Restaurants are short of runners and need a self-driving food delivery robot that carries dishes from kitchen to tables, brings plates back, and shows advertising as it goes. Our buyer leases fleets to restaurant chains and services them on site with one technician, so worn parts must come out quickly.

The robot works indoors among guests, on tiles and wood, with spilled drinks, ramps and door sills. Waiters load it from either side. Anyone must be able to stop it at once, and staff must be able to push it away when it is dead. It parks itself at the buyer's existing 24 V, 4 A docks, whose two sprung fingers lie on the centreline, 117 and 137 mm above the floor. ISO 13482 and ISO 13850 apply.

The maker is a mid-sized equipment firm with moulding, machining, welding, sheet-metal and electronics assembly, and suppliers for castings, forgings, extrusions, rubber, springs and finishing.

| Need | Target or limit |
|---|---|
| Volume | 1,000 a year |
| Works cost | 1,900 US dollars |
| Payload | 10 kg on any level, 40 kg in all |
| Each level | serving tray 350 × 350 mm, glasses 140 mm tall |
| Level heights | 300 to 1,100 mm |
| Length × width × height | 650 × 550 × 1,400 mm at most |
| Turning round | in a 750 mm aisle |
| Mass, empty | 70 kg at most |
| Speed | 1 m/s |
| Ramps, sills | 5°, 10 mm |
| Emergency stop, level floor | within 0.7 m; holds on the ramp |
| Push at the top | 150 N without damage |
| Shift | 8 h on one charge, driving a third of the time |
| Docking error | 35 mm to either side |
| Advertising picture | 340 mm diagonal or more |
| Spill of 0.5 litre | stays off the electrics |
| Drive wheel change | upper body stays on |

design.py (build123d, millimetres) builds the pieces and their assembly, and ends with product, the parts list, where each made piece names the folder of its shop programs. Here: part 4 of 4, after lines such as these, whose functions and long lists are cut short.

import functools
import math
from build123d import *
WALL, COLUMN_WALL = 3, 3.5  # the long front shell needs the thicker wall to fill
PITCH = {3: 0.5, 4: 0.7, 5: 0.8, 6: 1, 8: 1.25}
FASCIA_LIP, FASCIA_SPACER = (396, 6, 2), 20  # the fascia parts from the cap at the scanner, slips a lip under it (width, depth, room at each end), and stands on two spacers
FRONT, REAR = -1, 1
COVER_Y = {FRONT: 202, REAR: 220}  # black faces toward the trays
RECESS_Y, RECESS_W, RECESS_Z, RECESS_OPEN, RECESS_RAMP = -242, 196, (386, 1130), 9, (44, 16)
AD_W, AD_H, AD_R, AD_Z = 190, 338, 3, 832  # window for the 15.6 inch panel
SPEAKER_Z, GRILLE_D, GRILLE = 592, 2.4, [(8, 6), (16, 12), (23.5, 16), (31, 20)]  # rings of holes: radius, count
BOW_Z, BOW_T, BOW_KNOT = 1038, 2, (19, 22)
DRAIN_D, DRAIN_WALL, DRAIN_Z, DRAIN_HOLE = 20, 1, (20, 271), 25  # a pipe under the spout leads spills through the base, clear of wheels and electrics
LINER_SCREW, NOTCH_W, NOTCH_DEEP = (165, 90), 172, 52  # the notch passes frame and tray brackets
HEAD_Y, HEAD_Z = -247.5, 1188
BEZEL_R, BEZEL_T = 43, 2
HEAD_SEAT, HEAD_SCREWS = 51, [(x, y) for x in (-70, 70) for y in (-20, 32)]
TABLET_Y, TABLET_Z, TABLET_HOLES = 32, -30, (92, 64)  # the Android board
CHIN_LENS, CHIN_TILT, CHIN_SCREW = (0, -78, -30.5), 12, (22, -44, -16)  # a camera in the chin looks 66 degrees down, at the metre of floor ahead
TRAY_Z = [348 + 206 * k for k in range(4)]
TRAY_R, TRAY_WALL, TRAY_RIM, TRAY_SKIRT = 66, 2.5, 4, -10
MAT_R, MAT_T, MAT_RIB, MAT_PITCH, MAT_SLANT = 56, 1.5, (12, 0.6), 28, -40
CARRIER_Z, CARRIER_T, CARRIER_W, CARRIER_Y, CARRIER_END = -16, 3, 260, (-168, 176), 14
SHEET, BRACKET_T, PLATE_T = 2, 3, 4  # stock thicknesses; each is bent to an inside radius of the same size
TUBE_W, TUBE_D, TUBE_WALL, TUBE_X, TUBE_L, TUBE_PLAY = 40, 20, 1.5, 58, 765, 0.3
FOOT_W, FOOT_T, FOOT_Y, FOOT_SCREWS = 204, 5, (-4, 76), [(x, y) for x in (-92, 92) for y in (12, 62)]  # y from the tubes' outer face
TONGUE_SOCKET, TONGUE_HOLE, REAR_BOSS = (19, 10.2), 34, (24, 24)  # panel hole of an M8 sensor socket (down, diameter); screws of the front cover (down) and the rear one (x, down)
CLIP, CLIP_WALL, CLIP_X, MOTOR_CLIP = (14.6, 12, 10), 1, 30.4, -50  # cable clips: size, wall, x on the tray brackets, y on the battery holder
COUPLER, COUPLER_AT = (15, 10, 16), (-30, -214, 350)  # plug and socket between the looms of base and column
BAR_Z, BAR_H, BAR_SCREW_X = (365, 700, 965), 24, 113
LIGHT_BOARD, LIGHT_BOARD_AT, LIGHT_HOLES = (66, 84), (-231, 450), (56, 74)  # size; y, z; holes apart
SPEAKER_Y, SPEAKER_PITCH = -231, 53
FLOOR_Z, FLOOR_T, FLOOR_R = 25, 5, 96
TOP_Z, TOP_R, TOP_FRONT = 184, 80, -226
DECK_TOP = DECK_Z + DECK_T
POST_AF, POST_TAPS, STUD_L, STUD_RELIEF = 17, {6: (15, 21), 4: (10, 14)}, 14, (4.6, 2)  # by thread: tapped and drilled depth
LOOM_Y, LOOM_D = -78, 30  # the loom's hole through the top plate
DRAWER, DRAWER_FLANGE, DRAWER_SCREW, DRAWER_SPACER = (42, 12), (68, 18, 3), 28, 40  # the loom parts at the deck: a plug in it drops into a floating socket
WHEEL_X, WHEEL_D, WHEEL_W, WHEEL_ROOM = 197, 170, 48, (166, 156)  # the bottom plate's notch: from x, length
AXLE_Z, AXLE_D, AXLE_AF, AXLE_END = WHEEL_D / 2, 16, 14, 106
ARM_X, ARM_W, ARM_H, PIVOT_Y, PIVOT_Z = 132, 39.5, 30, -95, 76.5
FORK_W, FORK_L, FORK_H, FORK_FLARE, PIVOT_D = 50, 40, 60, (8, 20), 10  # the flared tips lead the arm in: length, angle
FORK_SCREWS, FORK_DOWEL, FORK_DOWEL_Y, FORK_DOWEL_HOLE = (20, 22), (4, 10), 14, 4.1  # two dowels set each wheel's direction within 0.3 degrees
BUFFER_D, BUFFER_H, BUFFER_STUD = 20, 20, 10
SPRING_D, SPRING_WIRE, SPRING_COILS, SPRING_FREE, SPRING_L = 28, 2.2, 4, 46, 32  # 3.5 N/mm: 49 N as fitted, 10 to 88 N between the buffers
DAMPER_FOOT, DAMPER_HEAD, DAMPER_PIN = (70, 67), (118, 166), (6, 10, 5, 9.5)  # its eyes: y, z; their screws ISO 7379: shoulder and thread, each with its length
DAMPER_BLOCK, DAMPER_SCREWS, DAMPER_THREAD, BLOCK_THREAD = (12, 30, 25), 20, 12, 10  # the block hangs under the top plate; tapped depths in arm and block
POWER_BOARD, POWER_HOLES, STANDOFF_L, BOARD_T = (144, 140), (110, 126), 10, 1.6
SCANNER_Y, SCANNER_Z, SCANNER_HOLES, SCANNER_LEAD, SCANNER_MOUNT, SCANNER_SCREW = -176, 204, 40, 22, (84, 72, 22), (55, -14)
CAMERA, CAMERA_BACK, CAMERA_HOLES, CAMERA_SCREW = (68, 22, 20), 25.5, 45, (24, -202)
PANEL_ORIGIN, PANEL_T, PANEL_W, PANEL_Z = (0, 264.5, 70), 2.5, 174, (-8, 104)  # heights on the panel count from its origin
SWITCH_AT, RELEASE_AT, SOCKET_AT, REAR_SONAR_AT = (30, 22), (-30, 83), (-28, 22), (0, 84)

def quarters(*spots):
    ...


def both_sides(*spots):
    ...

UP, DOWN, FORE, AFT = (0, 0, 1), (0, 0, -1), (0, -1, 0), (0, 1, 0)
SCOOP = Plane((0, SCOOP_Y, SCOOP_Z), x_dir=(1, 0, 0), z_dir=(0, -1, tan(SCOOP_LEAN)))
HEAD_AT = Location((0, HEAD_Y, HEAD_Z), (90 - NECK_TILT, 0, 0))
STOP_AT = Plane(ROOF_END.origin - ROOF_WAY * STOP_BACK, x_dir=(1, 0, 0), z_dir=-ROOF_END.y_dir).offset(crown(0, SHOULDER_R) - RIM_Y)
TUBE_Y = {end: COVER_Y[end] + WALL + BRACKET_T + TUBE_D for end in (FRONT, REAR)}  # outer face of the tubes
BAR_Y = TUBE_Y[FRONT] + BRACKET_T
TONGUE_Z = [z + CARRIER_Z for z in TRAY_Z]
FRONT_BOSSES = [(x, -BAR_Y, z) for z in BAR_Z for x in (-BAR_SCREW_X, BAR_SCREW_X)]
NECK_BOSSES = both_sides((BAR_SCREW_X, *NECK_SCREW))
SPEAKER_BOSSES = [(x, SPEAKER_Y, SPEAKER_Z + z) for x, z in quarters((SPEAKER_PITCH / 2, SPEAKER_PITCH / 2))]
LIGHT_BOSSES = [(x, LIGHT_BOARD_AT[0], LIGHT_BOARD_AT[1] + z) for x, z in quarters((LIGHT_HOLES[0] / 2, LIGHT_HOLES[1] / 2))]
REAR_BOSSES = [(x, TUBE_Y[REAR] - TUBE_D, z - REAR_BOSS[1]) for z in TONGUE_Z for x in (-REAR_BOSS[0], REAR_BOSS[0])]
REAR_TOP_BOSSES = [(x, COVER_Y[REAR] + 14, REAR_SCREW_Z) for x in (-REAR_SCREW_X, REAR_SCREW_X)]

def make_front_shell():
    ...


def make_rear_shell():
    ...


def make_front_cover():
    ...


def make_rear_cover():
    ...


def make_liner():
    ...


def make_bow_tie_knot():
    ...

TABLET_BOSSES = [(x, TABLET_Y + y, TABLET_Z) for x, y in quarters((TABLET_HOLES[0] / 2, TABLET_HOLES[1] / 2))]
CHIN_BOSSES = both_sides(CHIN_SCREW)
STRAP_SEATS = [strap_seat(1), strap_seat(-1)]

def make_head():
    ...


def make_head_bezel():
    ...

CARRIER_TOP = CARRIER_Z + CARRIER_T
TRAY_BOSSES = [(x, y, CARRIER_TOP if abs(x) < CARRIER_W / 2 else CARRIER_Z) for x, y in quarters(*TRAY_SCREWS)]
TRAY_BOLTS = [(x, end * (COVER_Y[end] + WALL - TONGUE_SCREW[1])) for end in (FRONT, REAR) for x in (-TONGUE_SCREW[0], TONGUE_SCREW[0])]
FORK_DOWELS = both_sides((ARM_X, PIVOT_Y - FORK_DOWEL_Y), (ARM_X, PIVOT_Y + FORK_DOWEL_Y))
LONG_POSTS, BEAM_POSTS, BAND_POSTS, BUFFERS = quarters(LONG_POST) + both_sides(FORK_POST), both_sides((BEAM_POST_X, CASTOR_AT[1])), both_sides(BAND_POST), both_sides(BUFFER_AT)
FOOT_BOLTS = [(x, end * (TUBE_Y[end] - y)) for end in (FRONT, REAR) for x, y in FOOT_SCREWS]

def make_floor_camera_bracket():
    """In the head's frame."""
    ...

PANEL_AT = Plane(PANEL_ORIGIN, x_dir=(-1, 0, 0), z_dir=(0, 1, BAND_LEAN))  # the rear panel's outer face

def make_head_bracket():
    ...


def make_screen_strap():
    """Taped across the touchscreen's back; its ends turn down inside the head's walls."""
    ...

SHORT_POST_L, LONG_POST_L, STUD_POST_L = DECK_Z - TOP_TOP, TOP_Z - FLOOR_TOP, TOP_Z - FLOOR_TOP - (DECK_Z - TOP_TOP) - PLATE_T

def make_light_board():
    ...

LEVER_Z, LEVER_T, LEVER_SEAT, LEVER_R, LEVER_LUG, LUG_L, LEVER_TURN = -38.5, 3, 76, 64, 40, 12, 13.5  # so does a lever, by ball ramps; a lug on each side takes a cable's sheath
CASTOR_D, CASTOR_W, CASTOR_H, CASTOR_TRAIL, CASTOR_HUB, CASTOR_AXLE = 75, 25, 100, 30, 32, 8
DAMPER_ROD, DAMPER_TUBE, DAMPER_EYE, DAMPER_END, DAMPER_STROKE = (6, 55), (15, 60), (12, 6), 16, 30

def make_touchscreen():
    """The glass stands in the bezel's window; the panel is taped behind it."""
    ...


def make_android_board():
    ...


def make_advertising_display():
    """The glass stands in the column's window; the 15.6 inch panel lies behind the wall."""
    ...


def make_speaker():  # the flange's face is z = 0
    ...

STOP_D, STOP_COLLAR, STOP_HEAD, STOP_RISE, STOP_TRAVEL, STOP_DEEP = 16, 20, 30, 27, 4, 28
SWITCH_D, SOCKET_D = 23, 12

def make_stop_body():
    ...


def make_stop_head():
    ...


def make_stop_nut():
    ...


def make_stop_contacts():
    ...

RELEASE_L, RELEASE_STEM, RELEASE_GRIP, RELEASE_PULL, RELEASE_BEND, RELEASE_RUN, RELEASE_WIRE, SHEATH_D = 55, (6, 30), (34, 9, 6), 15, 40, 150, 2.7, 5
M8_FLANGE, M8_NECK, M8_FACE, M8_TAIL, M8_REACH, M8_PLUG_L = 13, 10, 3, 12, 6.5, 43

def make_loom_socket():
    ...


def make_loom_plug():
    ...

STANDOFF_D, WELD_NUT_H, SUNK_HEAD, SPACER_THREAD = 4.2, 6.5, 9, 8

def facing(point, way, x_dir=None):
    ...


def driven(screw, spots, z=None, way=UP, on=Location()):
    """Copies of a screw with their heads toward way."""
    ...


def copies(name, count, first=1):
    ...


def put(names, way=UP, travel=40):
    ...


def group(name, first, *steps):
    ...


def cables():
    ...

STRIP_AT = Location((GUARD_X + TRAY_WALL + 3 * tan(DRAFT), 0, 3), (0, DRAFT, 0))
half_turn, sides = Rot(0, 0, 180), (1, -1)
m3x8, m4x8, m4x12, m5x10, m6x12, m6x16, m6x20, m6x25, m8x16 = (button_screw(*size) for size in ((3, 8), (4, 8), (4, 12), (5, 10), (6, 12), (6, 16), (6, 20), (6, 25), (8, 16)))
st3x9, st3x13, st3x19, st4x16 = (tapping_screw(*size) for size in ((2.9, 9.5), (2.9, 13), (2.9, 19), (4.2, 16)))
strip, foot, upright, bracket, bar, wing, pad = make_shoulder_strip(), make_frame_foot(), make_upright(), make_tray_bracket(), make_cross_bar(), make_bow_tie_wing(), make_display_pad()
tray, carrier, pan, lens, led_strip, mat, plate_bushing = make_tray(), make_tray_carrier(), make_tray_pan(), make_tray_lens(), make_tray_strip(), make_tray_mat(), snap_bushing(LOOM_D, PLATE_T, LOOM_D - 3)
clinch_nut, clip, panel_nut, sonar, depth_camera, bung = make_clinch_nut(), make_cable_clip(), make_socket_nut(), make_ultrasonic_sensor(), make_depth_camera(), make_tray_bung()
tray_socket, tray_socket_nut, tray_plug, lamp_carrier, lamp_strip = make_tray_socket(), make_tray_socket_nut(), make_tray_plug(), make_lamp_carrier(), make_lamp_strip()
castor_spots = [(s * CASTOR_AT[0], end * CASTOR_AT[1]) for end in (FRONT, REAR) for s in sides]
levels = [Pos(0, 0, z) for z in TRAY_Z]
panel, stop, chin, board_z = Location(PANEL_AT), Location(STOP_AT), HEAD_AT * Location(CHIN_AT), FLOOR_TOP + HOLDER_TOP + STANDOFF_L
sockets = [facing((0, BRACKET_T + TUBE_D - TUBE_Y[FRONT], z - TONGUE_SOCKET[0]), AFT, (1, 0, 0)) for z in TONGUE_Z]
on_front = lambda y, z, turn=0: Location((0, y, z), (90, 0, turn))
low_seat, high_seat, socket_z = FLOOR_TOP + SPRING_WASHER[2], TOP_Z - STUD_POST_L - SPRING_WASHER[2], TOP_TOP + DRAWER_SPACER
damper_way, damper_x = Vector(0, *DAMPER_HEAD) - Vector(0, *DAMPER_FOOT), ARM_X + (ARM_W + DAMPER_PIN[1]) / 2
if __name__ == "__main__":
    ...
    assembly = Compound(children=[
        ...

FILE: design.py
        *[at * tray_socket for at in sockets],  # Tray socket
        *[at * tray_socket_nut for at in sockets],  # Tray socket nut
        Pos(COUPLER_AT) * make_loom_socket(),  # Loom socket-1
        Pos(COUPLER_AT) * Pos(0, 0, COUPLER[2]) * make_loom_plug(),  # Loom plug-1
        Pos() * make_head_bracket(),  # Head bracket-1
        *driven(clinch_nut, HEAD_SCREWS, -HEAD_SEAT - BRACKET_T, DOWN, HEAD_AT),  # Head nut
        *[nut for z in TONGUE_Z for nut in driven(clinch_nut, TRAY_BOLTS, z - BRACKET_T, DOWN)],  # Tray nut
        *[on_front(TUBE_D - TUBE_Y[FRONT], z - TONGUE_HOLE) * clinch_nut for z in TONGUE_Z[1:]],  # Cover nut
        *[on_front(TUBE_D - TUBE_Y[FRONT], z - TONGUE_SOCKET[0]) * Pos(s * CLIP_X) * clip for z in TONGUE_Z for s in sides],  # Loom clip
        *driven(m6x12, FOOT_BOLTS, DECK_TOP + FOOT_T),  # Foot screw with thread lock
        Pos() * make_liner(),  # Liner-1
        *driven(m4x8, quarters(LINER_SCREW), DECK_TOP + WALL),  # Liner screw

        Pos() * make_front_shell(),  # Front shell-1
        *driven(st4x16, [(x, y + BRACKET_T, z) for x, y, z in FRONT_BOSSES], way=AFT),  # Front shell screw
        on_front(RECESS_Y, AD_Z) * make_advertising_display(),  # Advertising display-1
        *[on_front(-BAR_Y, z) * pad for z in BAR_Z[1:]],  # Display pad
        on_front(SPEAKER_Y, SPEAKER_Z) * make_speaker(),  # Speaker-1
        *driven(st3x9, [(x, y + 1.5, z) for x, y, z in SPEAKER_BOSSES], way=AFT),  # Speaker screw
        facing((0, *LIGHT_BOARD_AT), AFT, (-1, 0, 0)) * make_light_board(),  # Light board-1
        *driven(st3x9, [(x, y + BOARD_T, z) for x, y, z in LIGHT_BOSSES], way=AFT),  # Light board screw
        *[on_front(RECESS_Y, BOW_Z, turn) * wing for turn in (0, 180)],  # Bow tie wing
        on_front(RECESS_Y, BOW_Z) * make_bow_tie_knot(),  # Bow tie knot-1
        stop * make_stop_body(),  # Emergency stop body-1
        stop * make_stop_head(),  # Emergency stop head-1
        stop * make_stop_nut(),  # Emergency stop nut-1
        stop * make_stop_contacts(),  # Emergency stop contacts-1
        Pos() * make_front_cover(),  # Front cover-1
        *driven(m4x8, [(0, -COVER_Y[FRONT], z - TONGUE_HOLE) for z in TONGUE_Z[1:]], way=AFT),  # Front cover screw
        *driven(st4x16, NECK_BOSSES, way=AFT, on=Pos(0, WALL, 0)),  # Neck screw
        Pos() * make_rear_cover(),  # Rear cover-1
        Pos() * make_rear_shell(),  # Rear shell-1
        *driven(st4x16, [(x, COVER_Y[REAR], z) for x, _, z in REAR_BOSSES] + [(x, y - WALL, z) for x, y, z in REAR_TOP_BOSSES], way=FORE),  # Rear shell screw

        *[at * tray for at in levels],  # Tray
        *[at * Pos(0, 0, CARRIER_Z) * carrier for at in levels],  # Tray carrier
        *[at * pan for at in levels],  # Tray pan
        *[at * turn * lens for at in levels if at is not levels[2] for turn in (Pos(), half_turn)],  # Tray lens
        *[levels[2] * turn * lens for turn in (Pos(), half_turn)],  # Green tray lens
        *[at * turn * STRIP_AT * led_strip for at in levels for turn in (Pos(), half_turn)],  # Tray LED strip
        *[screw for at in levels for screw in driven(st3x13, TRAY_BOSSES, CARRIER_Z - TRAY_WALL, DOWN, at)],  # Pan screw
        *[screw for at in levels for screw in driven(m4x12, TRAY_BOLTS, CARRIER_TOP, UP, at)],  # Tray screw
        *[at * Pos(x, y) * bung for at in levels for x, y in TRAY_BOLTS],  # Tray bung
        *[at * tray_plug for at in sockets],  # Tray plug
        *[at * mat for at in levels],  # Tray mat

        HEAD_AT * make_head(),  # Head-1
        *driven(m4x8, HEAD_SCREWS, WALL - HEAD_SEAT, UP, HEAD_AT),  # Head screw
        HEAD_AT * Pos(0, TABLET_Y, TABLET_Z) * make_android_board(),  # Android board-1
        *driven(st3x9, TABLET_BOSSES, TABLET_Z + BOARD_T, UP, HEAD_AT),  # Android board screw
        HEAD_AT * make_floor_camera_bracket(),  # Floor camera bracket-1
        *driven(st3x9, CHIN_BOSSES, CHIN_SCREW[2] + SHEET, UP, HEAD_AT),  # Floor camera bracket screw
        chin * depth_camera,  # Floor camera-1
        *driven(m3x8, both_sides((CAMERA_HOLES / 2, 0)), -SHEET, DOWN, chin),  # Floor camera screw
        HEAD_AT * Pos(0, 0, -BEZEL_T) * make_head_bezel(),  # Head bezel-1
        HEAD_AT * make_touchscreen(),  # Touchscreen-1
        HEAD_AT * make_screen_strap(),  # Screen strap-1
        *[HEAD_AT * Location(at) * m3x8 for at in STRAP_SEATS],  # Strap screw
    ])

    # ---- What each piece is
    def made(name, material, finish, folder=None, **more):
        return {name: {"folder": folder or name.lower().replace(" ", "_"), "material": material, "finish": finish, **more}}

    def bought(name, sold_as, material, finish, grams, **more):
        return {name: {"bought": sold_as, "material": material, "finish": finish, "grams": grams, **more}}

    def thread(d, start, stop, male=False, pitch=None):
        return {"male": male, "d": d, "pitch": pitch or PITCH[d], "from": list(start), "to": list(stop)}

    white, black, gloss, powder = "#f3f3f0 plastic", "#1b1b1d plastic", "#09090b plastic", "black paint"
    steel, light_alloy = "mild steel S235", "aluminium 6061-T6"
    hub_motor = "hub servo motor 6.5 inch, 24 V 150 W, 5 N m rated, 13 N m peak, with Hall sensors, encoder and spring-applied brake 5 N m, 24 V 10 W, with release lever and switch"
    damper = f"two-way hydraulic damper with bushed eyes 6/15, stroke {DAMPER_STROKE}, length 125, 60 N at 0.1 m/s"
    release = f"twin pull cable with T handle for a 12 mm hole, stroke {RELEASE_PULL}, spring return, with key lock"
    drawer = "floating drawer connector, 24 poles, 3 mm pitch, 5 A, keyed, "
    castor = "swivel castor with 75 x 25 polyurethane wheel, plate 77 x 67, 75 kg"
    stop_button = "emergency stop button for a 16 mm hole, 30 mm head, latching, 2 NC 5 A"
    m8_socket = "M8 sensor socket, 3 poles, with nut, for a 10.2 mm hole, 60 V 3 A"
    socket = "DC charging socket 5.5 x 2.5, M12, 30 V 5 A"
    spacer_ends = lambda length: [thread(4, (0, 0, -1.5 * PITCH[4]), (0, 0, -SPACER_THREAD), male=True), thread(4, (0, 0, length), (0, 0, length - SPACER_THREAD))]
    post_ends = lambda length: [thread(6, (0, 0, length), (0, 0, length - POST_TAPS[6][0])), thread(6, (0, 0, 0), (0, 0, POST_TAPS[6][0]))]
    fasteners = {
        "ISO7380 M3x8": ["Power board screw", "Camera screw", "Floor camera screw", "Scanner screw", "Strap screw"], "ISO10642 M4x12": ["Rear band screw"],
        "ISO7380 M4x12": ["Front band screw", "Tray screw", "Damper block screw with thread lock"],
        "ISO7380 M4x8": ["Unit screw with thread lock", "Holder screw with thread lock", "Panel bracket screw", "Rear panel screw", "Contact screw", "Terminal screw", "Camera bracket screw", "Scanner mount screw",
                         "Hatch screw with thread lock", "Skirt screw", "Liner screw", "Front cover screw", "Head screw", "Cap screw", "Fascia screw", "Deck socket screw", "Deck plug screw"],
        "ISO7380 M5x10": ["Fork screw with thread lock"], "ISO7380 M6x12": ["Foot screw with thread lock"], "ISO7380 M6x20": ["Castor arm screw with thread lock"],
        "ISO7380 M6x16": ["Bottom plate screw with thread lock", "Top plate screw with thread lock", "Deck post screw with thread lock", "Deck screw with thread lock"],
        "ISO7380 M6x25": ["Clamp screw with thread lock"], "ISO7380 M8x16": ["Castor screw with thread lock"],
        "TAPPING 2.9x9.5": ["Speaker screw", "Light board screw", "Android board screw", "Lamp screw", "Floor camera bracket screw"], "TAPPING 2.9x13": ["Pan screw"], "TAPPING 2.9x19": ["Strip screw"],
        "TAPPING 4.2x16": ["Front shell screw", "Neck screw", "Rear shell screw"], "STANDOFF M3x10": ["Standoff"], "ISO2338 4x10": ["Fork dowel"], "ISO2338 5x12": ["Foot dowel"],
        "ISO7040 M8": ["Pivot nut"], "CLINCH M4": ["Panel nut", "Head nut", "Tray nut", "Cover nut"]}
    pieces = {name: {"bought": size} for size, names in fasteners.items() for name in names}
    for entry in [
        *[made(name, "ABS", white) for name in ("Front band", "Rear band", "Front shell", "Rear shell", "Shoulder strip", "Head")],
        *[made(name, "ABS", black) for name in ("Skirt", "Front cover", "Rear cover", "Liner", "Tray", "Tray pan", "Rear panel")],
        *[made(name, "ABS", gloss) for name in ("Base cap", "Fascia", "Left trim", "Right trim", "Left front trim", "Right front trim")],
        *[made(name, "acrylic", gloss) for name in ("Bow tie wing", "Bow tie knot", "Head bezel")],
        made("Camera window", "acrylic", "#202326 plastic"), made("Camera ring", "acrylic", black), made("Lamp carrier", "ABS", black),
        made("Tray mat", "silicone", "#222224 rubber"), made("Tray bung", "silicone", "#222224 rubber"),
        made("Tray lens", "PC", "#ff8f96 plastic"), made("Green tray lens", "PC", "#4df59a plastic", "tray_lens"),
        made("Left lamp lens", "PC", "#4f7dff plastic"), made("Right lamp lens", "PC", "#4f7dff plastic"),
        *[made(name, steel, powder) for name in ("Bottom plate", "Battery hatch", "Top plate", "Castor beam", "Upright", "Frame foot", "Tray bracket", "Cross bar", "Head bracket")],
        *[made(name, steel, "zinc steel") for name in ("Pivot fork", "Axle clamp", "Castor arm", "Battery holder", "Panel bracket", "Scanner mount", "Camera bracket", "Floor camera bracket", "Screen strap")],
        made("Deck", "aluminium 5052-H32", powder), made("Tray carrier", "aluminium 5052-H32", "aluminium"),
        made("Swing arm", light_alloy, "aluminium"), made("Long post", light_alloy, "aluminium"), made("Band post", light_alloy, "aluminium"),
        *[made(name, light_alloy, "aluminium", "short_post", threads=post_ends(SHORT_POST_L)) for name in ("Beam post", "Deck post")],
        *[made(name, "free-cutting steel 11SMnPb30", "zinc steel", "stud_post", threads=[post_ends(STUD_POST_L)[0], thread(6, (0, 0, -2), (0, 0, -STUD_L), male=True)]) for name in ("Stud post", "Buffer post")],
        made("Damper block", light_alloy, "aluminium", threads=[thread(5, (-DAMPER_BLOCK[0] / 2, 0, DAMPER_HEAD[1] - TOP_Z), (DAMPER_BLOCK[0] / 2, 0, DAMPER_HEAD[1] - TOP_Z))]),
        made("Suspension spring", "spring steel", "zinc steel"), made("Drain pipe", "stainless steel 304", "stainless steel"), made("Charging contact", "brass C360", "nickel"),
        made("Battery pad", "foam", "dark grey foam"), made("Display pad", "foam", "dark grey foam"), made("Hatch pad", "foam", "dark grey foam", "display_pad"),
        made("Power board", "FR4", "green"), made("Light board", "FR4", "green"),
        bought("Hub motor axle", hub_motor, "steel", "steel", 170), bought("Hub motor stator", hub_motor, "steel", "steel", 820),
        bought("Hub motor winding", hub_motor, "copper", "copper", 380), bought("Hub motor encoder", hub_motor, "FR4", "green", 15),
        bought("Hub bearing inner ring", hub_motor, "steel", "steel", 14), bought("Hub bearing outer ring", hub_motor, "steel", "steel", 25),
        bought("Hub motor rotor", hub_motor, "aluminium", powder, 560), bought("Hub motor magnets", hub_motor, "steel", "nickel", 220),
        bought("Hub motor side plate", hub_motor, "aluminium", powder, 130), bought("Tyre", hub_motor, "rubber", "black rubber", 490),
        bought("Hub motor brake", hub_motor, "steel", "zinc steel", 400), bought("Hub motor brake disc", hub_motor, "aluminium", "dark grey", 35),
        bought("Hub motor brake lever", hub_motor, "steel", "zinc steel", 28),
        bought("Damper rod", damper, "steel", "chrome", 19), bought("Damper tube", damper, "steel", "black paint", 42),
        bought("Damper screw with thread lock", "shoulder screw 6 x 10, M5, ISO 7379, 12.9", "steel", "blackened steel", 5.9, threads=[thread(5, (0, 0, -2.4), (0, 0, -DAMPER_PIN[3]), male=True)]),
        bought("Spring seat washer", "large or penny washer M6, 30 x 1.5, zinc steel", "mild steel", "zinc steel", 7.9),
        *[bought(f"{name} spacer", f"male-female hexagon standoff M4 x {length} + {SPACER_THREAD}, 7 across flats, brass", "brass", "brass", grams, threads=spacer_ends(length))
          for name, length, grams in (("Fascia", FASCIA_SPACER, 7.2), ("Socket", DRAWER_SPACER, 14.4))],
        bought("Brake release body", release, "steel", "zinc steel", 40, threads=[thread(SOCKET_D, (0, 0, -14), (0, 0, 0), True, 1)]), bought("Brake release handle", release, "zinc", "red paint", 22),
        bought("Brake release nut", release, "brass", "nickel", 2, threads=[thread(SOCKET_D, (0, 0, -PANEL_T - 4.3), (0, 0, -PANEL_T), False, 1)]),
        *[bought(f"{name} buffer", "rubber stop buffer 20 x 20, with one stud M6 x 10", "rubber", "black rubber", 13, threads=[thread(6, (0, 0, 0), (0, 0, -BUFFER_STUD), male=True)]) for name in ("Droop", "Bump")],
        bought("Castor plate", castor, "zinc steel", "zinc steel", 153), bought("Castor fork", castor, "zinc steel", "zinc steel", 194), bought("Castor wheel", castor, "rubber", "grey", 87),
        bought("Pivot bush", "flanged plain bush 10 x 12 x 10, flange 18, plastic", "PA6", "grey plastic", 0.7),
        bought("Pivot screw", "shoulder screw ISO 7379, 10 x 50, thread M8, 12.9", "steel", "blackened steel", 46, threads=[thread(8, (0, 0, -FORK_W), (0, 0, -FORK_W - 13), male=True)]),
        bought("Weld nut", "hexagon weld nut DIN 929, thread M8, plain", "steel", powder, 5.5, threads=[thread(8, (0, 0, 0), (0, 0, WELD_NUT_H))]),
        *[bought(f"{name} clip", "self-adhesive nylon cable clip, 12 x 8 inside", "pa6", "black plastic", 0.6) for name in ("Loom", "Motor lead")],
        bought("Battery", "lithium-ion battery pack 24 V 20 Ah, with protection board and thermistor", "plastic", "blue plastic", 3600),
        bought("Battery plug", "XT60 plug, 30 A", "pa6", "yellow plastic", 4), bought("Battery strap", "hook-and-loop strap 25 x 700, with buckle", "fabric", "black fabric", 18),
        bought("Bumper strip", "pressure-sensitive contact strip 20 x 3, 540 long, self-adhesive, with end resistor", "rubber", "#1b1b1d rubber", 40),
        bought("Motor driver", "two-channel hub servo driver 24 V, 15 A a channel, 30 A peak, CAN, with stop and switch inputs and terminals for two brakes", "aluminium", "dark grey paint", 430),
        bought("Navigation computer", "fanless navigation computer 24 V 15 W, with inertial unit, CAN and Wi-Fi", "aluminium", "aluminium", 480),
        bought("Laser scanner", "laser scanner (lidar) 360 degrees, 25 m, USB 5 V 2 W", "plastic", black, 170,
               threads=[thread(3, (x, y, 0), (x, y, 7)) for x, y in quarters((SCANNER_HOLES / 2, SCANNER_HOLES / 2))]),
        *[bought(name, "depth camera, USB 5 V 2 W", "aluminium", "dark grey paint", 50, threads=[thread(3, (s * CAMERA_HOLES / 2, 0, 0), (s * CAMERA_HOLES / 2, 0, 7)) for s in sides])
          for name in ("Depth camera", "Floor camera")],
        *[bought(name, "ultrasonic range sensor 12 mm, 5 V", "plastic", black, 5) for name in ("Ultrasonic sensor", "Rear ultrasonic sensor")],
        bought("Android board", "Android computer board 12 V 8 W, with Wi-Fi, two display outputs and audio amplifier", "FR4", "green", 90),
        bought("Touchscreen", "touchscreen 10.1 inch, 1280 x 800, with cover glass, 3 W", "glass", "#7f90c4 plastic", 330),
        bought("Advertising display", "LCD panel 15.6 inch, 1920 x 1080, with cover glass, 12 V 7 W", "glass", "#2c2e28 plastic", 880),
        bought("Speaker", "loudspeaker 57 mm, 4 ohm 5 W", "steel", "black paint", 75),
        bought("Tray LED strip", "addressable RGB LED strip, 10 LEDs, 12 V 1.8 W, self-adhesive", "FR4", "white", 4),
        bought("Lamp LED strip", "blue LED strip 75 mm, 12 V 0.7 W, self-adhesive", "FR4", "white", 2),
        bought("Tray socket", m8_socket, "brass", "nickel", 6, threads=[thread(M8_NECK, (0, 0, -M8_TAIL), (0, 0, 0), True, 0.75), thread(8, (0, 0, M8_FACE - M8_REACH - 1), (0, 0, M8_FACE), False, 1)]),
        bought("Tray socket nut", m8_socket, "brass", "nickel", 1, threads=[thread(M8_NECK, (0, 0, -BRACKET_T - 2.5), (0, 0, -BRACKET_T), False, 0.75)]),
        bought("Tray plug", "M8 sensor plug, 3 poles, straight, 60 V 3 A", "pa6", "black plastic", 6, threads=[thread(8, (0, 0, M8_FACE - M8_REACH), (0, 0, M8_FACE), True, 1)]),
        bought("Loom socket", "wire-to-wire socket, 6 poles, 4.2 mm pitch, 9 A, keyed, on an adhesive foot", "pa6", "white plastic", 4),
        bought("Loom plug", "wire-to-wire plug, 6 poles, 4.2 mm pitch, 9 A, keyed", "pa6", "white plastic", 3.5),
        bought("Emergency stop body", stop_button, "pa6", "black plastic", 5, threads=[thread(STOP_D, (0, 0, -9.5), (0, 0, -0.5), True, 1)]),
        bought("Emergency stop nut", stop_button, "pa6", "grey plastic", 1.5, threads=[thread(STOP_D, (0, 0, -COLUMN_WALL - 4), (0, 0, -COLUMN_WALL), False, 1)]),
        bought("Emergency stop head", stop_button, "pa6", "red plastic", 6), bought("Emergency stop contacts", stop_button, "pa6", "grey plastic", 5),
        bought("Main switch", "round rocker switch, hole 23, on-off, 16 A 250 V", "pa6", "black plastic", 8.5),
        bought("Contact tag", "solder tag M4, tail bent up 45 deg", "brass, tinned", "tinned", 0.15),
        bought("Terminal washer", "spring lock washer M4, DIN 7980, square section, 4.1 x 7 x 1.2", "zinc steel", "zinc steel", 0.19),
        bought("Charge socket", socket, "pa6", "black plastic", 2.6, threads=[thread(SOCKET_D, (0, 0, -14), (0, 0, 0), True, 1)]),
        bought("Charge socket nut", socket, "brass", "nickel", 2, threads=[thread(SOCKET_D, (0, 0, -PANEL_T - 4.3), (0, 0, -PANEL_T), False, 1)]),
        bought("Plate bushing", f"nylon snap bushing for cables, {LOOM_D} mm hole, {PLATE_T} mm panel", "pa6", "black plastic", 1.5, flexible=True),
        bought("Deck socket", drawer + "socket", "pa6", "black plastic", 20), bought("Deck plug", drawer + "plug with sealed hood", "pa6", "black plastic", 26),
        *[bought(f"{name} drain grommet", f"rubber grommet for a {DRAIN_HOLE} mm hole and a {DRAIN_D} mm pipe, {t} mm panel", "rubber", "black rubber", 2.3) for name, t in (("Lower", FLOOR_T), ("Upper", PLATE_T))],
    ]:
        pieces |= entry

    # ---- What moves
    droop, bump = -4.6, 4.6  # the tails meet their buffers; the floor sets the angle, and the arms leave 0 only on a sill or at a ramp's end
    bodies, stops, drives, wheels, joins, springs, loops, couples = {"frame": ["Bottom plate-1"], "release handle": ["Brake release handle-1"]}, [], [], [], [], [], [], []
    joints = [{"name": "brake release", "type": "slide", "on": "frame", "moves": "release handle", "at": list(PANEL_AT.from_local_coords(RELEASE_AT)), "axis": list(PANEL_AT.z_dir),
               "range": [0, RELEASE_PULL], "holds_by": "hand"}]
    fixed_parts = lambda k: [f"Hub motor {part}-{k}" for part in ("axle", "stator", "winding", "encoder", "brake")] + copies("Hub bearing inner ring", 2, 2 * k - 1)
    turning_parts = lambda k: [f"Hub motor {part}-{k}" for part in ("rotor", "magnets", "side plate", "brake disc")] + [f"Tyre-{k}"] + copies("Hub bearing outer ring", 2, 2 * k - 1)
    for k, s, side in ((1, 1, "left"), (2, -1, "right")):
        bodies[f"{side} arm"] = [f"Swing arm-{k}", f"Axle clamp-{k}", *copies("Pivot bush", 2, 2 * k - 1), *fixed_parts(k), f"Castor arm-{k}", f"Castor plate-{k}", f"Damper screw with thread lock-{k}",
                                 *[name for screw in ("Clamp", "Castor arm", "Castor") for name in copies(f"{screw} screw with thread lock", 4, 4 * k - 3)]]
        bodies |= {f"{side} wheel": turning_parts(k), f"{side} brake lever": [f"Hub motor brake lever-{k}"], f"{side} damper rod": [f"Damper rod-{k}"], f"{side} damper tube": [f"Damper tube-{k}"]}
        joints += [{"name": f"{side} suspension", "type": "hinge", "on": "frame", "moves": f"{side} arm", "at": [s * ARM_X, PIVOT_Y, PIVOT_Z], "axis": [1, 0, 0], "range": [droop, bump]},
                   {"name": f"{side} wheel", "type": "hinge", "on": f"{side} arm", "moves": f"{side} wheel", "at": [s * WHEEL_X, 0, AXLE_Z], "axis": [1, 0, 0]},
                   {"name": f"{side} brake lever", "type": "hinge", "on": f"{side} arm", "moves": f"{side} brake lever", "at": [s * (WHEEL_X + LEVER_Z), 0, AXLE_Z], "axis": [-1, 0, 0], "range": [0, LEVER_TURN]},
                   {"name": f"{side} damper eye", "type": "hinge", "on": f"{side} arm", "moves": f"{side} damper rod", "at": [s * damper_x, *DAMPER_FOOT], "axis": [1, 0, 0]},
                   {"name": f"{side} damper", "type": "slide", "on": f"{side} damper rod", "moves": f"{side} damper tube", "at": [s * damper_x, *DAMPER_HEAD], "axis": list(damper_way.normalized()),
                    "range": [-DAMPER_STROKE / 2, DAMPER_STROKE / 2]}]
        loops += [{"between": ["frame", f"{side} damper tube"], "at": [s * damper_x, *DAMPER_HEAD], "axis": [1, 0, 0]}]
        couples += [{"follows": f"{side} brake lever", "drive": "brake release", "ratio": LEVER_TURN / RELEASE_PULL, "cable": True}]
        springs += [{"copy": f"Suspension spring-{n}", "from": ["frame", [*BUFFERS[k - 1], z]], "to": [f"{side} arm", [*BUFFERS[k - 1], z + way * SPRING_L]]} for n, z, way in ((k, low_seat, 1), (k + 2, high_seat, -1))]
        stops += [{"joint": f"{side} suspension", "at": at, "between": [f"Swing arm-{k}", f"{name} buffer-{k}"]} for at, name in ((droop, "Droop"), (bump, "Bump"))]
        drives += [{"joint": f"{side} wheel", "by": [f"Hub motor stator-{k}", f"Hub motor rotor-{k}"], "rated": 5, "peak": 13, "speed": 675, "brake": True}]  # 1 m/s
        wheels += [[f"{side} wheel", f"Tyre-{k}"]]
        joins += [[f"Axle clamp-{k}", f"Hub motor axle-{k}", "clamp"], *[[name, f"Swing arm-{k}", "press"] for name in copies("Pivot bush", 2, 2 * k - 1)]]
    for k, ((x, y), on) in enumerate(zip(castor_spots, ("left arm", "right arm", "frame", "frame")), 1):
        bodies |= {f"castor fork {k}": [f"Castor fork-{k}"], f"castor wheel {k}": [f"Castor wheel-{k}"]}
        joints += [{"name": f"castor swivel {k}", "type": "hinge", "on": on, "moves": f"castor fork {k}", "at": [x, y, CASTOR_H], "axis": [0, 0, 1]},
                   {"name": f"castor roll {k}", "type": "hinge", "on": f"castor fork {k}", "moves": f"castor wheel {k}", "at": [x, y + CASTOR_TRAIL, CASTOR_D / 2], "axis": [1, 0, 0]}]
        wheels += [[f"castor roll {k}", f"Castor wheel-{k}"]]
    bodies["stop head"] = ["Emergency stop head-1"]
    joints += [{"name": "emergency stop", "type": "slide", "on": "frame", "moves": "stop head", "at": list(STOP_AT.origin), "axis": list(-STOP_AT.z_dir), "range": [0, STOP_TRAVEL]}]

    lenses = [*copies("Tray lens", 4), *copies("Green tray lens", 2), *copies("Tray lens", 2, 5)]
    joins += [[name, "Battery holder-1", "press"] for name in copies("Standoff", 4)] + [["Battery pad-1", "Battery holder-1", "glue"]]
    joins += [["Battery strap-1", "Battery holder-1", "tie"], ["Battery strap-1", "Battery-1", "tie"], ["Battery plug-1", "Battery-1", "press"], *[[name, "Battery hatch-1", "glue"] for name in copies("Hatch pad", 2)]]
    joins += [["Main switch-1", "Rear panel-1", "snap"], ["Rear ultrasonic sensor-1", "Rear panel-1", "glue"], ["Bumper strip-1", "Skirt-1", "glue"]]
    joins += [[name, "Bottom plate-1", "press"] for name in copies("Fork dowel", 4)] + [[name, "Deck-1", "press"] for name in copies("Foot dowel", 4)]
    joins += [[name, "Top plate-1", "snap"] for name in copies("Plate bushing", 2)] + [["Head bezel-1", "Touchscreen-1", "glue"], ["Screen strap-1", "Touchscreen-1", "glue"]]
    joins += [pair for name, plate in (("Lower", "Bottom"), ("Upper", "Top")) for pair in ([f"{name} drain grommet-1", f"{plate} plate-1", "snap"], ["Drain pipe-1", f"{name} drain grommet-1", "press"])]
    joins += [[f"{name}-1", "Fascia-1", "glue"] for name in ("Left lamp lens", "Right lamp lens", "Camera window", "Ultrasonic sensor")] + [["Camera ring-1", "Camera window-1", "glue"]]
    joins += [pair for side in ("Left", "Right") for pair in ([f"{side} trim-1", "Rear band-1", "glue"], [f"{side} front trim-1", "Front band-1", "glue"])]
    joins += [[f"Lamp LED strip-{k}", f"Lamp carrier-{k}", "glue"] for k in (1, 2)] + [["Loom socket-1", "Cross bar-1", "glue"], ["Loom plug-1", "Loom socket-1", "press"]]
    joins += [[name, "Front shell-1", "glue"] for name in ("Advertising display-1", "Bow tie knot-1", *copies("Bow tie wing", 2))]
    joins += [[f"Display pad-{k}", f"Cross bar-{k + 1}", "glue"] for k in (1, 2)]
    bracket_nuts = {k + 4 * rear: copies("Tray nut", 2, 4 * k - 3 + 2 * rear) for rear in (0, 1) for k in range(1, 5)}
    joins += [[name, f"Tray bracket-{k}", "press"] for k, nuts in bracket_nuts.items() for name in nuts + [f"Cover nut-{k - 1}"] * (1 < k < 5)]
    joins += [[name, f"{part} bracket-1", "press"] for part, count in (("Head", 4), ("Panel", 6)) for name in copies(f"{part} nut", count)]
    joins += [[name, "Castor beam-1", "weld"] for name in copies("Weld nut", 8)]
    joins += [[name, f"Tray bracket-{k}", "glue"] for k in range(1, 5) for name in copies("Loom clip", 2, 2 * k - 1)] + [[name, "Battery holder-1", "glue"] for name in copies("Motor lead clip", 2)]
    for k in range(1, 5):
        frame = (k + 1) // 2
        on_frame = [f"Frame foot-{frame}", *copies("Tray bracket", 4, 4 * frame - 3), *[*copies("Cross bar", 3), "Head bracket-1"] * (frame == 1)]
        joins += [[name, f"Upright-{k}", "weld"] for name in on_frame] + [[f"Tray mat-{k}", f"Tray-{k}", "rests"]] + [[name, f"Tray-{k}", "snap"] for name in copies("Tray bung", 4, 4 * k - 3)]
        joins += [[name, f"Tray-{k}", "glue"] for name in lenses[2 * k - 2:2 * k] + copies("Tray LED strip", 2, 2 * k - 1)]

    # ---- Order of assembly
    outward, face_on, roof_up, floorward = PANEL_AT.z_dir, Plane(HEAD_AT).z_dir, STOP_AT.z_dir, Plane(chin).z_dir
    castor_parts = lambda k: [f"Castor {part}-{k}" for part in ("plate", "fork", "wheel")]
    order = [
        {"put": ["Bottom plate-1"]}, put(copies("Fork dowel", 4)), put(["Motor driver-1", "Navigation computer-1"]), put(copies("Unit screw with thread lock", 8)),
        group("holder", "Battery holder-1", put(copies("Standoff", 4), DOWN, 100), put("Battery pad-1", DOWN, 100), put("Power board-1"), put(copies("Power board screw", 4)),
              put("Motor lead clip-1", (1, 0, 0)), put("Motor lead clip-2", (-1, 0, 0))),
        put("@holder", UP, 100), put(copies("Holder screw with thread lock", 4)),
        group("panel bracket", "Panel bracket-1", put(copies("Panel nut", 6), -outward)),
        group("panel", "Rear panel-1", put([*copies("Charging contact", 2), "Main switch-1", "Charge socket-1"], outward),
              put([*copies("Contact screw", 4), "Charge socket nut-1"], -outward, 70),
              *[put(copies(name, 2), -outward) for name in ("Contact tag", "Terminal washer", "Terminal screw")], put("Rear ultrasonic sensor-1", -outward, 70),
              put("@panel bracket", -outward, 70), put(copies("Rear panel screw", 4), outward),
              put(["Brake release body-1", "Brake release handle-1"], outward, 70), put("Brake release nut-1", -outward, 70)),
        put([*copies("Spring seat washer", 2), "Lower drain grommet-1"]), put(copies("Droop buffer", 2)), put(copies("Suspension spring", 2)), put(copies("Pivot fork", 2)), put(copies("Fork screw with thread lock", 8), UP, 80)]

    for k, s in ((1, 1), (2, -1)):
        order += [group(f"arm {k}", f"Swing arm-{k}", put(f"Pivot bush-{2 * k - 1}", (1, 0, 0)), put(f"Pivot bush-{2 * k}", (-1, 0, 0)), put(f"Castor arm-{k}"),
                        put(copies("Castor arm screw with thread lock", 4, 4 * k - 3)), put(castor_parts(k), DOWN), put(copies("Castor screw with thread lock", 4, 4 * k - 3), DOWN)),
                  put(f"@arm {k}", UP, 150), put(f"Pivot screw-{k}", (s, 0, 0), 70), put(f"Pivot nut-{k}", (-s, 0, 0), 20), put(f"Suspension spring-{k + 2}"),
                  put([f"Damper rod-{k}", f"Damper tube-{k}"], (s, 0, 0)), put(f"Damper screw with thread lock-{k}", (s, 0, 0)), put([*fixed_parts(k), *turning_parts(k), f"Hub motor brake lever-{k}"], (s, 0, 0), 150),
                  put(f"Axle clamp-{k}", UP, 90), put(copies("Clamp screw with thread lock", 4, 4 * k - 3), UP, 100)]
    order += [
        put(copies("Beam post", 2) + copies("Long post", 6) + copies("Band post", 2)), put(copies("Bottom plate screw with thread lock", 10), DOWN),
        group("beam", "Castor beam-1", put(copies("Weld nut", 8)), put(castor_parts(3), DOWN), put(castor_parts(4), DOWN), put(copies("Castor screw with thread lock", 8, 9), DOWN)),
        put("@beam", UP, 200), put(copies("Stud post", 2)), put("@panel", UP, 180), put(copies("Panel bracket screw", 2)),
        group("camera", "Camera bracket-1", put("Depth camera-1", SCOOP.z_dir), put(copies("Camera screw", 2), -SCOOP.z_dir, 12)),
        group("scanner", "Scanner mount-1", put("Laser scanner-1"), put(copies("Scanner screw", 4), DOWN)),
        group("top", "Top plate-1", put([*copies("Plate bushing", 2), *copies("Deck post", 6), *copies("Socket spacer", 2), *copies("Fascia spacer", 2), "Upper drain grommet-1"]),
              put(copies("Deck post screw with thread lock", 4) + copies("Buffer post", 2) + copies("Damper block", 2), DOWN), put(copies("Damper block screw with thread lock", 4)),
              put(copies("Spring seat washer", 2, 3), DOWN), put(copies("Bump buffer", 2), DOWN), put("Deck socket-1"), put(copies("Deck socket screw", 2)),
              put("@camera"), put(copies("Camera bracket screw", 2)), put("@scanner"), put(copies("Scanner mount screw", 2))),
        put("@top", UP, 120), put(copies("Top plate screw with thread lock", 8)), put("Damper screw with thread lock-3", (1, 0, 0)), put("Damper screw with thread lock-4", (-1, 0, 0)), put("Drain pipe-1", UP, 180),
        group("skirt", "Skirt-1", put("Bumper strip-1", FORE, 100)), put("@skirt", DOWN, 80), put(copies("Skirt screw", 8), DOWN),
        put("Base cap-1", UP, 100), put(copies("Cap screw", 6)),
        group("front band", "Front band-1", put("Left front trim-1", (1, 0, 0)), put("Right front trim-1", (-1, 0, 0))), put("@front band", FORE, 300), put(copies("Front band screw", 2), UP, 30),
        *[step for k, side in ((1, "Left"), (2, "Right")) for step in (
            group(f"LEDs {k}", f"Lamp carrier-{k}", put(f"Lamp LED strip-{k}", FORE)),
            group(f"lamp {k}", f"{side} lamp lens-1", put(f"@LEDs {k}", AFT), put([f"Lamp screw-{k}", f"Lamp screw-{k + 2}"], AFT)))],
        group("window", "Camera window-1", put("Camera ring-1", SCOOP.z_dir)),
        group("fascia", "Fascia-1", put("@lamp 1", AFT), put("@lamp 2", AFT), put("Ultrasonic sensor-1", AFT), put("@window", -SCOOP.z_dir)),
        put("@fascia", FORE, 120), put(copies("Fascia screw", 2)),
        group("deck", "Deck-1", put(["Deck plug-1", *copies("Foot dowel", 4), *copies("Shoulder strip", 2)]), put(copies("Deck plug screw", 2)), put(copies("Strip screw", 4), DOWN)),
        put("@deck"), put(copies("Deck screw with thread lock", 6)),
        *[group(f"bracket {k}", f"Tray bracket-{k}", put(nuts, DOWN), *[put(f"Cover nut-{k - 1}", FORE)] * (1 < k < 5)) for k, nuts in bracket_nuts.items()],
        group("head bracket", "Head bracket-1", put(copies("Head nut", 4), -face_on)),
        group("front frame", "Frame foot-1", put(copies("Upright", 2)), *[put(f"@bracket {k}", AFT) for k in range(1, 5)], put(copies("Cross bar", 3), FORE), put("@head bracket", FORE),
              put([*copies("Tray socket", 4), "Loom socket-1"], AFT, 60), put(copies("Tray socket nut", 4) + copies("Loom clip", 8), FORE), put(copies("Display pad", 2), FORE)),
        group("rear frame", "Frame foot-2", put(copies("Upright", 2, 3)), *[put(f"@bracket {k}", FORE) for k in range(5, 9)]),
        put("@front frame"), put("@rear frame"), put(copies("Foot screw with thread lock", 8)), put("Liner-1", UP, 950), put(copies("Liner screw", 4)),
        group("column", "Front shell-1", put(["Advertising display-1", "Speaker-1", "Light board-1"], AFT), put(copies("Speaker screw", 4) + copies("Light board screw", 4), AFT),
              put(["Bow tie knot-1", *copies("Bow tie wing", 2)], FORE), put(["Emergency stop body-1", "Emergency stop head-1"], roof_up),
              put("Emergency stop nut-1", -roof_up, 15), put("Emergency stop contacts-1", -roof_up, 15)),
        put("@column", FORE, 200), put(copies("Front shell screw", 6), AFT), put("Loom plug-1", UP, 12),
        {"put": ["Front cover-1"], "path": [[0, 60, 0], [0, 0, 8], [0, 90, 0], [0, 0, 100]]}, put(copies("Front cover screw", 3) + copies("Neck screw", 2), AFT, 60),
        {"put": ["Rear cover-1"], "path": [[0, -100, 0], [0, 0, 80]]}, put("Rear shell-1", AFT, 130),
        {"put": copies("Rear shell screw", 2), "path": [[0, -80, 0], [0, 0, 80]]}, put(copies("Rear shell screw", 8, 3), FORE)]
    for k in range(1, 5):
        order += [group(f"tray {k}", f"Tray-{k}", *[{"put": [lenses[2 * k - n]], "path": [[s * 5, 0, 0], [0, 0, -25]]} for n, s in ((2, -1), (1, 1))],
                        put(copies("Tray LED strip", 2, 2 * k - 1), DOWN), put(f"Tray carrier-{k}", DOWN), put(f"Tray pan-{k}", DOWN), put(copies("Pan screw", 8, 8 * k - 7), DOWN)),
                  put(f"Tray plug-{k}", AFT), {"put": [f"@tray {k}"], "path": [[0, 0, 120 if k == 1 else 20], [480, 0, 0]]}, put(copies("Tray screw", 4, 4 * k - 3)), put(copies("Tray bung", 4, 4 * k - 3)), put(f"Tray mat-{k}")]
    order += [group("floor camera", "Floor camera bracket-1", put("Floor camera-1", floorward), put(copies("Floor camera screw", 2), -floorward, 12)),
              group("head", "Head-1", put("Android board-1", face_on), put("@floor camera", face_on), put(copies("Android board screw", 4) + copies("Floor camera bracket screw", 2), face_on)),
              put("@head", face_on, 60), put(copies("Head screw", 4), face_on),
              group("face", "Head bezel-1", put("Touchscreen-1", -face_on), put("Screen strap-1", -face_on)), put("@face", face_on),
              *[put(f"Strap screw-{k}", Plane(HEAD_AT * Location(at)).z_dir) for k, at in enumerate(STRAP_SEATS, 1)]]
    order += [group("battery", "Battery-1", put("Battery plug-1", UP, 12)), put("@battery", DOWN, 100), {"put": ["Battery strap-1"], "in_place": "tied"},
              group("hatch", "Battery hatch-1", put(copies("Hatch pad", 2))), put("@hatch", DOWN), put(copies("Hatch screw with thread lock", 4), DOWN),
              group("rear band", "Rear band-1", put("Left trim-1", (1, 0, 0)), put("Right trim-1", (-1, 0, 0))), put("@rear band", AFT, 300), put(copies("Rear band screw", 2), outward)]

    swivel = lambda angle: {f"castor swivel {k}": angle for k in range(1, 5)}
    product = {
        "name": "restaurant food delivery robot",
        "yearly": 1000,
        "pieces": pieces, "bodies": bodies, "joins": joins, "joints": joints, "stops": stops, "drives": drives, "springs": springs, "loops": loops, "couples": couples,
        "rolls": {"along": [0, -1, 0], "wheels": wheels},
        "tools": [{"on": f"Tray mat-{k}", "at": [0, 0, z + MAT_T], "payload_kg": 10} for k, z in enumerate(TRAY_Z, 1)],
        "carries": [{"on": [f"Tray-{k}"], "newtons": 100} for k in range(1, 5)],
        # Supply, 24 V, 15.4 A at most: battery, 20 Ah -> XT60 plug -> 20 A fuse -> main switch, all on the power board's terminals.
        # Charge, 4 A: dock contacts and socket -> a cooled diode each -> 7 A fuse -> battery. The computer senses both inlets, and holds the drives while either is live.
        # Each dock lead is soldered to a tag, which a screw of its own clamps on the back of the contact, with no plastic in between.
        # Drive rail, 24 V: through two relays in series to the two-channel driver, which is set to draw 12 A at most. A start pulse from the stop line charges the driver before the second relay closes.
        # Stop, 24 V through a 2 A fuse: one NC contact feeds the coils of both drive relays and of a brake relay, and the brakes' supply; the other is the coils' return. Four wires reach the four tabs.
        # Brake rail, through the brake relay to the driver's stop input and both brakes: 24 V, 0.8 A for the start pulse, then 12 V, 0.4 A.
        # Either contact cuts drives and brake rail within 20 ms, without software; the springs then apply the brakes, which stop 100 kg from 1 m/s in 0.5 m on the level and hold it on 5 degrees.
        # The computers stay on, and compare stop line and drive rail. In normal use the motors brake, with 5 N m each at most, which keeps the castors down.
        # Nothing electric frees the brakes past the stop button. For pushing, with or without power, the red handle at the rear pulls both brakes' levers (60 N); it springs back unless its key is turned.
        # A switch at each lever holds the driver off meanwhile.
        # Left and right hub motor: driver channels 1 and 2; one 6 mm cable each carries phases, brake, lever switch, Hall sensors and encoder, and enters along the axle. Bumper strip: the driver's quick-stop input.
        # The head stands ahead of that strip: a knock on it shows in the inertial unit, a push in the motors' current, and either stops the drives.
        # Navigation computer: 24 V through a 2 A fuse. Base rail, 12 V, 1.3 A of 3: light board, right lamp. Column rail, 12 V, 2 A of 3: Android board with both screens and the speaker, left lamp.
        # Navigation computer: CAN to the driver, USB to the scanner and both cameras, a lead to each ultrasonic sensor, Ethernet to the Android board; its supply lead also brings four sense lines and the lights' serial line.
        # Android board: one lead each to touchscreen, advertising display and speaker. Light board: one channel for each tray, through an M8 socket and plug under its front end, and on from the left strip to the right.
        # The base's loom is plugged in before the top plate goes on. All five leads to the upper body end in the deck's socket, and part there when the deck is lifted.
        # From the deck's plug they run into the column, to the loom socket (stop, head supply), the light board, and the Ethernet and USB plugs.
        "cables": cables(),
        "order": order,
        "tolerances": {"Pivot fork": {"features": [{"at": [0, y, PLATE_T / 2], "position": 0.08} for y in (-FORK_DOWEL_Y, FORK_DOWEL_Y)]},
                       "Bottom plate": {"features": [{"at": [x, y, FLOOR_T / 2], "size": "H7", "position": 0.08} for x, y in FORK_DOWELS]}},
        "show": [{"light": True, "seconds": 0.6}, {"move": {"roll": 900}, "seconds": 2.2}, {"move": swivel(180), "seconds": 0.6}, {"move": {"roll": 0}, "seconds": 2.2}, {"move": swivel(0), "seconds": 0.6}],
        # watts is the mean draw: computers and sensors 29, screens 10, lights 4 (the trays' in one colour, half the time), brakes 5, relays and converters 4, and 25 of traction a third of the time.
        "spec": {"grams": 58000, "size": [558, 496, 1250], "volts": 24, "watts": 60, "run_hours": 8,
                 "loads": [{"on": "Tray-4", "newtons": 100, "way": [0, 0, -1], "at": [150, 0, TRAY_Z[3]]}, {"on": "Head-1", "newtons": 150, "way": [0, 1, 0], "at": [0, HEAD_Y, HEAD_Z]}]},
    }
